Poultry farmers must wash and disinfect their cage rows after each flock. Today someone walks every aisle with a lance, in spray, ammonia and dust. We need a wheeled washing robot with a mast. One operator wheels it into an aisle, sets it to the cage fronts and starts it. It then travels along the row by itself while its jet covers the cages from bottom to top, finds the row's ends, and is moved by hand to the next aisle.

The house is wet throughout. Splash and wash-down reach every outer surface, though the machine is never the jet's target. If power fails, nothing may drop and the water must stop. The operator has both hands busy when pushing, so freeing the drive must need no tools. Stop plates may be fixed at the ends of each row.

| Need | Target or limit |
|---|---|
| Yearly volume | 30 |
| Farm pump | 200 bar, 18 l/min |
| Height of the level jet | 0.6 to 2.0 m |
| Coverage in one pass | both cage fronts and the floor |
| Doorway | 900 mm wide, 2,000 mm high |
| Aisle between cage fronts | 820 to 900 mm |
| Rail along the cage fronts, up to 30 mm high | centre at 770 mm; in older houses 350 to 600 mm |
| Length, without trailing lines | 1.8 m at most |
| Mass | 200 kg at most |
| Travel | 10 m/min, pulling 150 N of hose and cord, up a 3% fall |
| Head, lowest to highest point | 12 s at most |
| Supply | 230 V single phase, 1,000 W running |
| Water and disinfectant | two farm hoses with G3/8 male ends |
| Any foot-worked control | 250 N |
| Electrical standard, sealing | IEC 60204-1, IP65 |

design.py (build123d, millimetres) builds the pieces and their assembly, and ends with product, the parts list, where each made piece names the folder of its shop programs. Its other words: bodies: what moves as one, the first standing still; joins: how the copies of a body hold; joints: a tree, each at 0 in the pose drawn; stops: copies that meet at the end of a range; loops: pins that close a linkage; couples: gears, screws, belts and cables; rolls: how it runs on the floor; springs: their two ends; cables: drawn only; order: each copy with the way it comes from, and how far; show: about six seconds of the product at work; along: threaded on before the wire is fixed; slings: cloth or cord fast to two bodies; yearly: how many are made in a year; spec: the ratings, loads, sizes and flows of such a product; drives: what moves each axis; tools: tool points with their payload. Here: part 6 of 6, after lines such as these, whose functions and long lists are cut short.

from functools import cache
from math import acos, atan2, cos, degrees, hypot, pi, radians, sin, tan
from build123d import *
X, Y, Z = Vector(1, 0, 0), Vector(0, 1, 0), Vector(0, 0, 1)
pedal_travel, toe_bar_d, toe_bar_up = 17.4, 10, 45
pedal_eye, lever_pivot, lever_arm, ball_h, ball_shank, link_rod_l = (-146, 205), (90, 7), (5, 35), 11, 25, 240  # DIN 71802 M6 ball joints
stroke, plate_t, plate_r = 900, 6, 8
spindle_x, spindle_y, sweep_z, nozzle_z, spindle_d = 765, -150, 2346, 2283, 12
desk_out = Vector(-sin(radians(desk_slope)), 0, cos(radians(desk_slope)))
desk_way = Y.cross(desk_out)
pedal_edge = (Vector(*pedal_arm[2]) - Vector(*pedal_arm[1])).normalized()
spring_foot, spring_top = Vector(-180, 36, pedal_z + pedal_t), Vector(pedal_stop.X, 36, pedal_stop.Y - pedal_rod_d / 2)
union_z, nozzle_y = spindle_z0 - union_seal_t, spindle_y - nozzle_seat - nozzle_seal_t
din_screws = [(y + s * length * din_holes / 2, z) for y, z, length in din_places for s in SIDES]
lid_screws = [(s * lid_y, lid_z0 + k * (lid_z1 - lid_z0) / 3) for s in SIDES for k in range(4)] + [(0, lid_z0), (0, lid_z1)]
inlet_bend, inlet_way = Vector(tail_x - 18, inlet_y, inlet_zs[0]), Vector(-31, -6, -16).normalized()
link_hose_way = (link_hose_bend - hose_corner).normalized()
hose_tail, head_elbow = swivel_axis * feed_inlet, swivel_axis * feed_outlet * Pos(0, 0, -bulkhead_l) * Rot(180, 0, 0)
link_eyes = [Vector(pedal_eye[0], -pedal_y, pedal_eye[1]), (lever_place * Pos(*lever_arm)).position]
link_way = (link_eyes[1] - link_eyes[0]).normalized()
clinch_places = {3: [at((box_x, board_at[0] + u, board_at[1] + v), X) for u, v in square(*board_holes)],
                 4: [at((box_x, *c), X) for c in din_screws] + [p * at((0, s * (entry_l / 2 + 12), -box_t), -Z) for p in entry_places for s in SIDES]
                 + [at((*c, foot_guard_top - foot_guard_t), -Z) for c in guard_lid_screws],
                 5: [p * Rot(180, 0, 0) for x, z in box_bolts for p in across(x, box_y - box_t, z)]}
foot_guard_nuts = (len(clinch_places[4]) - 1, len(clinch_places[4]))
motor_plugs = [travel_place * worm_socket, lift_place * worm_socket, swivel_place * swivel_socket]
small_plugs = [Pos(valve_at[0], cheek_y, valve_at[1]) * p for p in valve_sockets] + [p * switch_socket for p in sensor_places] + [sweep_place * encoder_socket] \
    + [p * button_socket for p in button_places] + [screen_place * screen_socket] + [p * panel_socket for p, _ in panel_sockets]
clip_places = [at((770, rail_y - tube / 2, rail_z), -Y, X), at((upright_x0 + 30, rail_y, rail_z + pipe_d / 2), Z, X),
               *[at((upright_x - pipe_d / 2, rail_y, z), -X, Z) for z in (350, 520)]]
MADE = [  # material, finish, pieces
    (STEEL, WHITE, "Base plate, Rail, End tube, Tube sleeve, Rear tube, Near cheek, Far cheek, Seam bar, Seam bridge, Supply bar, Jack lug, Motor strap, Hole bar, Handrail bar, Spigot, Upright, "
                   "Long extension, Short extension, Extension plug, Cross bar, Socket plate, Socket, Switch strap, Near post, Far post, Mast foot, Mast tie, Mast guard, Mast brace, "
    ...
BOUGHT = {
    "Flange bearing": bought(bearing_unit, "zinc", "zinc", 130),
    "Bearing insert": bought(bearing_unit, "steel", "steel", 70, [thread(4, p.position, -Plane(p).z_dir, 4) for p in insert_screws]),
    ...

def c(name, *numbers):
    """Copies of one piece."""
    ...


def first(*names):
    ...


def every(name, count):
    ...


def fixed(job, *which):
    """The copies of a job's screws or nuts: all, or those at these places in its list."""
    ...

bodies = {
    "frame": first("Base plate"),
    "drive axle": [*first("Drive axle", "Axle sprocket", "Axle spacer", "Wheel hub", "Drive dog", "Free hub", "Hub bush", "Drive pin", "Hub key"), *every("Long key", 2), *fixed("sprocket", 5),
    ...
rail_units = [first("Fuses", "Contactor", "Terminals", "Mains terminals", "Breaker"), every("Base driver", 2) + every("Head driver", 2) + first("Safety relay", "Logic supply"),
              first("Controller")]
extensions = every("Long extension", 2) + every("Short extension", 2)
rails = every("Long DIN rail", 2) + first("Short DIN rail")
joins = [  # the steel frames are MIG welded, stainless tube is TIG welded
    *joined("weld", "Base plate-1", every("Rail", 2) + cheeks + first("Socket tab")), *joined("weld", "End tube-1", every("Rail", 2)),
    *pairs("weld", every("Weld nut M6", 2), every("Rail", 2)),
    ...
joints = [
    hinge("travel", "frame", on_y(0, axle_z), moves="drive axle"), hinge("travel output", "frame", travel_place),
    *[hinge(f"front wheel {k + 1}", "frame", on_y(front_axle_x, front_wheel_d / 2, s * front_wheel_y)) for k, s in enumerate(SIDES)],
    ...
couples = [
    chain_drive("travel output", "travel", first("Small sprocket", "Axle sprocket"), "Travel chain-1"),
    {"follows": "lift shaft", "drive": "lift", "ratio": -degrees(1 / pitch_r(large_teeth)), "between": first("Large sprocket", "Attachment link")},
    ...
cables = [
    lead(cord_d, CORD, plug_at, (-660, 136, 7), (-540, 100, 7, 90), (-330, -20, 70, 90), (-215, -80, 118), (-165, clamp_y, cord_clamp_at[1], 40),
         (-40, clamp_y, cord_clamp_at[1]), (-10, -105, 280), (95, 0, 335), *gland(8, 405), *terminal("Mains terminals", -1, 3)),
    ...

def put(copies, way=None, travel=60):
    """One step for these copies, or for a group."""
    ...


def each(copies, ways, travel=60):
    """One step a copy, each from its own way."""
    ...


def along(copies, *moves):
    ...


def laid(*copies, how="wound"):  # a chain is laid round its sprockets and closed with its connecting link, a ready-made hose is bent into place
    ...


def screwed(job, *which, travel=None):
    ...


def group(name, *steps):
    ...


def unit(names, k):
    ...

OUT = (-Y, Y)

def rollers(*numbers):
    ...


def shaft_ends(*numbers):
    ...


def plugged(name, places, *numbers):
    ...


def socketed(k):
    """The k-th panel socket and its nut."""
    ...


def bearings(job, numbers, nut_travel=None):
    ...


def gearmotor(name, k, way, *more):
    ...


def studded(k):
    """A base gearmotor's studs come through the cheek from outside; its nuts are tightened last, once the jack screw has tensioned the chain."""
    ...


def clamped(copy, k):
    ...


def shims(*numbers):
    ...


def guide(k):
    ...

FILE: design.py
order = [step for steps in (
    # chassis
    put("Base plate-1"), put(every("Rail", 2), -Z), put(every("Weld nut M6", 2), Z, 10), put("End tube-1", X), put(c("Tube sleeve", 1, 2, 3), X), put("Near cheek-1", -Y, 90),
    put(first("Rear tube", "Seam bridge") + every("Seam bar", 3) + every("Supply bar", 2), Y), put("Far cheek-1", Y, 90), each(every("Jack lug", 2), (Y, -Y), 20),
    put(c("Hole bar", 1, 2), -Y), put(c("Hole bar", 3, 4), Y), put("Handrail bar-1", Y, 460), put(every("Spigot", 2), Z, 20),
    put("Socket tab-1", -Z, 20), socketed(2), socketed(3),
    put("Earth stud-2", -Y, 20), each(["Earth lock washer-2", "Earth lug-2"], (Y, Y), 20), screwed("earth", 1), put("Cord clamp-1", Y, 20), screwed("cord clamp"),
    clamped("Inlet clamp-1", 0), clamped("Riser clamp-1", 1), clamped("Riser clamp-2", 2),
    # drive axle, gearmotors, valves and pedal
    group("axle", put("Drive axle-1"), put("Long key-1", X, 10), put("Axle sprocket-1", -Y, 240), screwed("sprocket", 5)), put("@axle", -Z, 130), bearings("axle bearing", (1, 2)),
    gearmotor("Travel", 1, Y, "Freewheel lever"), put("@travel drive", X, 250), studded(0), gearmotor("Lift", 2, -Y), along("@lift drive", Y * -36, X * 250), studded(1),
    laid("Travel chain-1"),
    group("valves", put("Valve block-1"), put(every("Bonded seal", 2), -X, 10), put(every("Strainer", 2), -X, 14)), put("@valves", -X, 350), screwed("valve"),
    plugged("Motor plug", motor_plugs, 1, 2), along("Small plug-1", Z * 40, X * -300), along("Small plug-2", Z * 40, X * -340),
    group("foot pedal", put("Pedal-1"), put("Toe bar-1", Y.cross(Vector(-pedal_edge.X, 0, -pedal_edge.Y)), 20), put("Pedal rod-1", Y, 200),
          each(every("Pedal spacer", 2), OUT, 90)),
    put("@foot pedal", -X, 150), put("Pedal rod-2", -X, 100), shims(1, 2), screwed("pedal rod"),
    put("Pedal spring-1", -X, 100),
    group("pedal link", put("Link rod-1"), each(fixed("link rod nut"), (-link_way, link_way), 25),
          each([unit(("Ball socket", "Ball stud"), k) for k in (1, 2)], (-link_way, link_way), 20)),
    along("@pedal link", Y * -20, X * -25, Z * -55, X * -400), along(fixed("ball stud nut", 0), Y * 12, X * -150), along(fixed("ball stud nut", 1), Y * 12, X * -170, Z * 170),
    # mast with its stage
    group("sliding stage", put("Near stage post-1"), put(first("Stage head", "Stage tie", "Switch flag"), -X), put("Far stage post-1", X), put("Stage foot-1", -Z),
          each([c("Lower bracket", k) + c("Upper bracket", k) for k in (1, 2)], OUT), each(first("Near track", "Far track"), OUT),
          put(every("Track bar", 2), Z, 1250), screwed("track"),
          screwed("pad shim"), each(every("Slide pad", 4), OUT * 2), screwed("pad washer"), screwed("pad"), rollers(1, 2, 3, 4), screwed("take-up"), screwed("take-up nut", travel=36),
          group("take-up", put("Take-up fork-1"), put("Cascade idler-1", X), put(every("Take-up spacer", 2), X), put("Take-up pin-1", Y, 70)), along("@take-up", Z * 12, X * 80),
          put("Cascade idler-2", X), put(every("Cascade spacer", 2), X), put("Cascade pin-1", Y, 130),
          screwed("cascade pin washer"), screwed("cascade pin"), put("Link packing-1", -X), put("Attachment link-1", -X), screwed("link", 0, 1, 2, 3)),
    group("mast", put("Near post-1"), put(every("Mast tie", 3) + first("Mast brace"), -X), put("Mast web-1", Y), put("Far post-1", Y),
          each(every("Mast foot", 2), OUT), put("Mast cap-1", Z), put("Cap lug-1", Y),
          put(c("Thin nut M12x1", 3, 4), -X), put(every("Proximity switch", 2), -X, 80), put(c("Thin nut M12x1", 1, 2), X, 70), plugged("Small plug", small_plugs, 3, 4),
          put("@sliding stage", -Z, 2320), along("Chain anchor-1", Z * 80, X * -120), screwed("anchor"), put("Link packing-2", X, 100), put("Attachment link-2", X, 100),
          screwed("link", 4, 5, 6, 7),
          put(c("Large sprocket", 1, 2), X, 100), group("cross shaft", put("Lift shaft-1"), put(c("Key", 1, 2), X, 10)), put("@cross shaft", Y, 230), screwed("sprocket", 3, 4),
          bearings("lift bearing", (3, 4), 20), shaft_ends(5, 6), group("hood", put("Chain hood-1"), put("Hood rib-1", -Z, 100), clamped("Riser clamp-3", 5)),
          put("@hood", Y), screwed("chain hood"),
          screwed("chain hood nut"),
          group("top bracket", put("Idler bracket-1"), put("Idler foot-1", -Z), put("Top idler-1", -X, 80), put(every("Idler spacer", 2), -X),
                put("Idler pin-1", -Y, 125), each(c("End washer", 9, 10), OUT, 10), screwed("idler pin"), screwed("bracket side")),
          screwed("mast top"), screwed("idler bracket"), screwed("idler lifting nut", travel=42), put("@top bracket", Z), along(fixed("idler locking nut"), Z * 26, X * -60),
          put("Duct-1", Y), screwed("duct washer", travel=45), screwed("duct", travel=45),
          put("Duct cover-1", Y), put("Mast guard-1", -X), screwed("mast guard")),
    put("@mast", X, 400), screwed("mast foot"), shims(3, 4), screwed("brace washer"), screwed("brace"), laid("Motor chain-1"), laid("Lift chain-1"),
    put("Chain keeper-1", X, 130), screwed("keeper"),
    group("guard", put("Foot guard-1"), plugged("Clinch nut M4", clinch_places[4], *foot_guard_nuts)), put("@guard", X, 110), screwed("foot guard"),
    along("Guard lid-1", Y * -36, X * 110), screwed("guard lid"), put(every("Buffer", 2), Z, 12),
    # carriage and head
    group("swivel bearing", put("Swivel housing-1"), put("Swivel seal-1", X, 10), put(unit(("Swivel bearing outer", "Swivel bearing inner"), 2), -X, 55), put("Swivel sleeve-1", -X, 45),
          put(unit(("Swivel bearing outer", "Swivel bearing inner"), 1), -X, 20), put("Swivel shaft-1", X, 245), put("Swivel sleeve-2", X, 165), put("Swivel spacer-1", -X, 50),
          put(["Key-3", "Hub key-2"], Z, 10), screwed("union peg"), put(first("Swivel union body", "Swivel union rotor"), X, 145),
          put("Hose tail-1", Z, 15), put("Hose elbow-3", -Plane(head_elbow).z_dir, 15)),
    group("spindle", put("Bearing cap-1"), put(unit(("Spindle bearing outer", "Spindle bearing inner"), 1), Z, 10), put("Spindle seal-1", -Z, 10), put("Spindle-1", -Z, 70),
          put("Gear spacer-1", Z, 55), put("Mitre gear-2", Z, 55), screwed("mitre", 1)),
    group("gear case", put("Spindle block-1"), put(unit(("Tail bearing outer", "Tail bearing inner"), 1), -Z, 65), put("@spindle", -Z, 65), screwed("bearing cap"),
          group("union", put(first("Union rotor", "Union body")), put("Union seal-1", Z, 15), put("Union stay-1", -X, 12), screwed("union stay nut", travel=55)), put("@union", -Z, 15),
          put("Nozzle seal-1", -Y, 10), put("Nozzle-1", -Y, 12)),
    group("sweep drive", put(first("Sweep gearmotor", "Sweep encoder", "Sweep output")), put("Mitre gear-1", X, 25), screwed("mitre", 0)),
    group("head unit", put("Head plate-1"), put("Head grommet-1", X, 10), put("Head hub-1", -X), screwed("head hub"), put(c("Spacer post", 1, 2), X),
          screwed("guard post"), screwed("head lip"),
          clamped("Head clamp-1", 4), put("@gear case", X), put("@sweep drive", -X, 70), screwed("sweep motor"), put("Junction box-1", -X), screwed("junction box"),
          plugged("Small plug", small_plugs, 5)),
    group("lifting carriage", put("Carriage-1"), put("Carriage tie-1", -X), put(first("Yoke", "Hose arm"), X, 120), put(every("Hose lug", 2), -X),
          put(every("Hose coupling", 2), Z, 26), put(every("Bulkhead nut", 2), -Z, 20), put(every("Hose elbow", 2), -Z, 15), put("Ferrule clip-1", Z, 20),
          clamped("Cable clamp-1", 3), rollers(5, 6, 7, 8, 9, 10), put(every("Side guide", 2), -X),
          screwed("side guide washer", travel=5), screwed("side guide"),
          put("@swivel bearing", X), put(first("Swivel gearmotor", "Swivel output"), X), put("Small sprocket-3", -X), screwed("sprocket", 2), screwed("swivel"),
          put("Large sprocket-3", -X), shaft_ends(7), laid("Swivel chain-1"), screwed("swivel motor washer", travel=45), screwed("swivel motor", travel=45),
          put("Link packing-3", -X), put("Attachment link-3", -X), screwed("link", 8, 9, 10, 11), put("@head unit", X, 40), shaft_ends(8), put("Nozzle guard-1", X, 140), screwed("guard"),
          plugged("Motor plug", motor_plugs, 3)),
    put("@lifting carriage", Z, 360), laid("Cascade chain-1"),
    put(every("Drag chain end", 2), X, 10), put(every("Chain clamp", 2), X, 40), *[screwed(f"{job} on {end}") for job in ("drag chain", "chain clamp") for end in ("hood", "arm")],
    screwed("drag chain nut", travel=10), laid("Drag chain-1"), laid("Link hose-1", how="threaded"),
    group("corner", put("Hose corner-1"), put("Corner clamp-1", -Z, 25)), put("@corner", -link_hose_way, 20), screwed("corner clamp"), screwed("corner clamp nut", travel=14),
    # control box
    *[group(f"box end {k + 1}", put(c("Box end", k + 1)), plugged("Clinch nut M4", clinch_places[4], *[len(din_screws) + 2 * k + n for n in (1, 2)])) for k in (0, 1)],
    group("controls", put("Control box-1"), *[plugged(f"Clinch nut M{d}", places, *range(1, len(din_screws if d == 4 else places) + 1)) for d, places in clinch_places.items()],
          put("Earth stud-1", X, 20), each(["@box end 1", "@box end 2"], (-Z, Z)), put("Box rim-1", -X),
          each(first("Earth lock washer", "Earth lug"), (-X, -X), 20), put(rails + every("Board spacer", 4), -X, 130), screwed("din rail"), screwed("earth", 0),
          put("Output board-1", -X, 130), screwed("board"), *[put(units, -X, 130) for units in rail_units], each(every("Entry plate", 2), (-Z, Z)), screwed("entry plate")),
    put("@controls", -X, 250), shims(5, 6, 7, 8), screwed("control box washer"), screwed("control box"),
    group("lid", put("Box lid-1"), put("Earth stud-3", -X, 20), each(["Earth lock washer-3", "Earth lug-3"], (X, X), 20), screwed("earth", 2), put("Lid gasket-1", X),
          put(every("Lid spacer", len(lid_screws)), X, 10)), put("@lid", -X),
    put(every("Sealing washer M5", len(lid_screws)), -X, 10), screwed("box lid"), put("Power supply-1", -X, 330), screwed("supply"),
    # covers
    group("near shell", put("Near shell-1"), put(c("Shell post", 1, 2, 3), Y)), put("@near shell", -Y, 130),
    group("far shell", put("Far shell-1"), put(c("Shell post", 4, 5, 6), -Y)), put("@far shell", Y, 130),
    *[along(fixed("shell post", 3 * k + n), OUT[k] * -140, *moves) for k in (0, 1) for n, moves in enumerate(([X * -330], [X * -150, Z * 120, X * -200], [Z * 250]))],
    put(every("Front cover", 2), X), screwed("front cover"),
    put("Knee panel-1", -X, 330), screwed("knee"),
    group("boot", put("Boot panel-1"), put("Edge trim-1", Y, 10)),
    put("@boot", Z - X, 100), screwed("boot"),
    # Each inlet hose comes crimped, is led in whole through the boot panel's hole, and has its swivel nut tightened from below; then the slit grommet goes round both.
    put(every("Hose nut", 2), -X, 15), laid("Inlet hose-1", how="threaded"), put("Inlet union-1", inlet_way, 20), laid("Hose grommet-1", how="opened"),
    put("Chain guard-1", -Z, 240), screwed("chain guard"),
    group("lamp deck", put("Upstand-1"), put(every("Lamp", 2), -X, 25), put(every("Lamp nut", 2), X, 40), put("Upstand back-1", X), screwed("upstand back"),
          group("deck", put("Deck-1"), socketed(1)), put("@deck", -desk_out), screwed("upstand")),
    along("@lamp deck", Z * 35, X * -300), screwed("deck"), along("Small plug-10", desk_out * -12, X * -420),
    group("desk", put("Console-1"), put("Screen-1", desk_out), screwed("screen"), put(first("Stop button", "Start button", "Pause button"), desk_out),
          put(every("Button nut", 3), -desk_out, 45),
          put(every("Nose strap", 3), X + Z, 20), screwed("console strap")),
    put("@desk", Z - 2 * X, 150), screwed("console"), *[along(copy, desk_out * -20, X * -30, Z * -200) for copy in c("Small plug", 6, 7, 8)],
    along("Small plug-9", desk_way * 12, Y * -15, Z * -200), put("Chin-1", -Z - 3 * X, 120), screwed("chin"), screwed("chin strap"),
    group("rail", put("Handrail-1"), put(every("Stay", 2), X), put(every("Stay plate", 2), X)), along("@rail", Z * 90, X * -200), screwed("stay"),
    # wheels, front frame and guide rollers
    put("Axle spacer-1", -Y, 100), put(["Long key-2", "Hub key-1"], X, 10), put("Wheel hub-1", -Y, 70), put("Drive dog-1", Y, 100), screwed("hub", travel=14),
    group("far hub", put("Free hub-1"), put("Hub bush-1", Y, 50)), put("@far hub", Y, 70), shaft_ends(1, 2),
    each([unit(("Drive rim", "Drive tyre"), k) for k in (1, 2)], OUT, 100), screwed("wheel"), put("Drive pin-1", Y, 35),
    group("front frame", put("End tube-2"), put(c("Tube sleeve", 4, 5, 6), X), put("Upright-1", X), put("Cross bar-1", Y), put("Upright-2", Y)), put("@front frame", X),
    screwed("frame"), screwed("frame nut"),
    put(every("Axle collar", 2), Z, 40), put("Front axle-1", -Y, 450), screwed("collar"), screwed("front axle"),
    each([unit(("Front disc", "Front tyre"), k) for k in (1, 2)], OUT), shaft_ends(3, 4),
    *[group(f"extension {k + 1}", put(copy), put(c("Extension plug", k + 1), -Z, 20)) + put(f"@extension {k + 1}", Z) for k, copy in enumerate(extensions)],
    group("top frame", put("Top bar-1"), put(every("Leg", 2), -Z)), put("@top frame", Z, 180), each(every("Socket spacer", 4), OUT * 2),
    *[group(f"socket {k + 1}", put(c("Socket plate", k + 1)), put(c("Socket", k + 1), OUT[k])) + put(f"@socket {k + 1}", OUT[k]) for k in (0, 1)], screwed("socket"),
    *[guide(k) for k in range(1, 5)], screwed("cross bolt"), screwed("cross bolt nut"),
    put(first("Rear switch", "Front switch"), Z, 20), screwed("row switch"), plugged("Small plug", small_plugs, 11, 12),
    each(every("Cable clip", 4), [Plane(p).z_dir for p in clip_places], 20), put(["Inlet union-2", "Mains plug-1"], -X),
) for step in steps]

product = {
    "name": "Barn washing robot",
    "yearly": 30,
    "pieces": {**{name: {"folder": name.lower().replace(" ", "_").replace("-", "_"), "material": material, "finish": finish} for material, finish, names in MADE
                  for name in names.split(", ")}, **BOUGHT},
    "bodies": bodies, "joins": joins, "joints": joints, "couples": couples,
    "stops": [{"joint": "pedal", "at": 0, "between": ["Pedal-1", "Pedal rod-2"]}, {"joint": "pedal", "at": pedal_travel, "between": first("Pedal", "Rear tube")},
              {"joint": "lift", "at": 0, "between": first("Upper bracket", "Mast web")}, {"joint": "lift", "at": -stroke, "between": first("Stage foot", "Buffer")}],
    "loops": [{"between": ["link rod", "freewheel lever"], "at": list(link_eyes[1] - Y * ball_h), "axis": [0, 1, 0]}],
    "springs": [{"copy": "Pedal spring-1", "from": ["frame", list(spring_top)], "to": ["pedal", list(spring_foot)]}],
    "slings": [["Drag chain-1", "frame", "carriage"]],  # it hangs in a U that rolls along, and is never taut
    "rolls": {"along": [1, 0, 0], "wheels": [["travel", *every("Drive tyre", 2)], ["front wheel 1", "Front tyre-1"], ["front wheel 2", "Front tyre-2"]], "driven_by": "travel"},
    # Motors turn at 3000 a minute; the worms pass on 50% of their torque (40% in the head, where they lock), each chain or pair of gears 95%.
    "drives": [{"joint": "travel", "by": first("Travel gearmotor", "Travel output"), "rated": 60, "peak": 120, "speed": 90, "brake": True},
               {"joint": "lift", "by": first("Lift gearmotor", "Lift output"), "rated": 940, "peak": 1880, "speed": 96, "brake": True},
               {"joint": "swivel", "by": first("Swivel gearmotor", "Swivel output"), "rated": 21, "peak": 42, "speed": 60},
               {"joint": "sweep", "by": first("Sweep gearmotor", "Sweep output"), "rated": 6, "peak": 10, "speed": 90}],
    "tools": [{"on": "Nozzle-1", "at": [spindle_x, nozzle_y - 26, nozzle_z], "payload_kg": 6}],
    "cables": cables, "order": order,
    "show": [{"move": {"travel": 120, "sweep": 40}, "seconds": 1.4}, {"move": {"lift": -300, "sweep": -40}, "seconds": 2}, {"move": {"swivel": 180, "sweep": 40}, "seconds": 1.8},
             {"move": {"travel": 0, "lift": 0, "swivel": -60, "sweep": -40}, "seconds": 2.4}, {"move": {"swivel": 0, "sweep": 0}, "seconds": 1}],
    "spec": {"grams": 180000,
             "volts": 230, "watts": 1000, "mates": [["Inlet union-2", "G3/8"]],
             "flows": [{"of": "water", "bar": 200, "bore": 1.4, "in": [spindle_x + 38, spindle_y, union_z - 33], "out": [spindle_x, nozzle_y - 24, nozzle_z]}],
             "loads": [{"on": "Nozzle-1", "newtons": 60, "way": [0, 1, 0]}, {"joint": "pedal", "newtons": 250}]}}
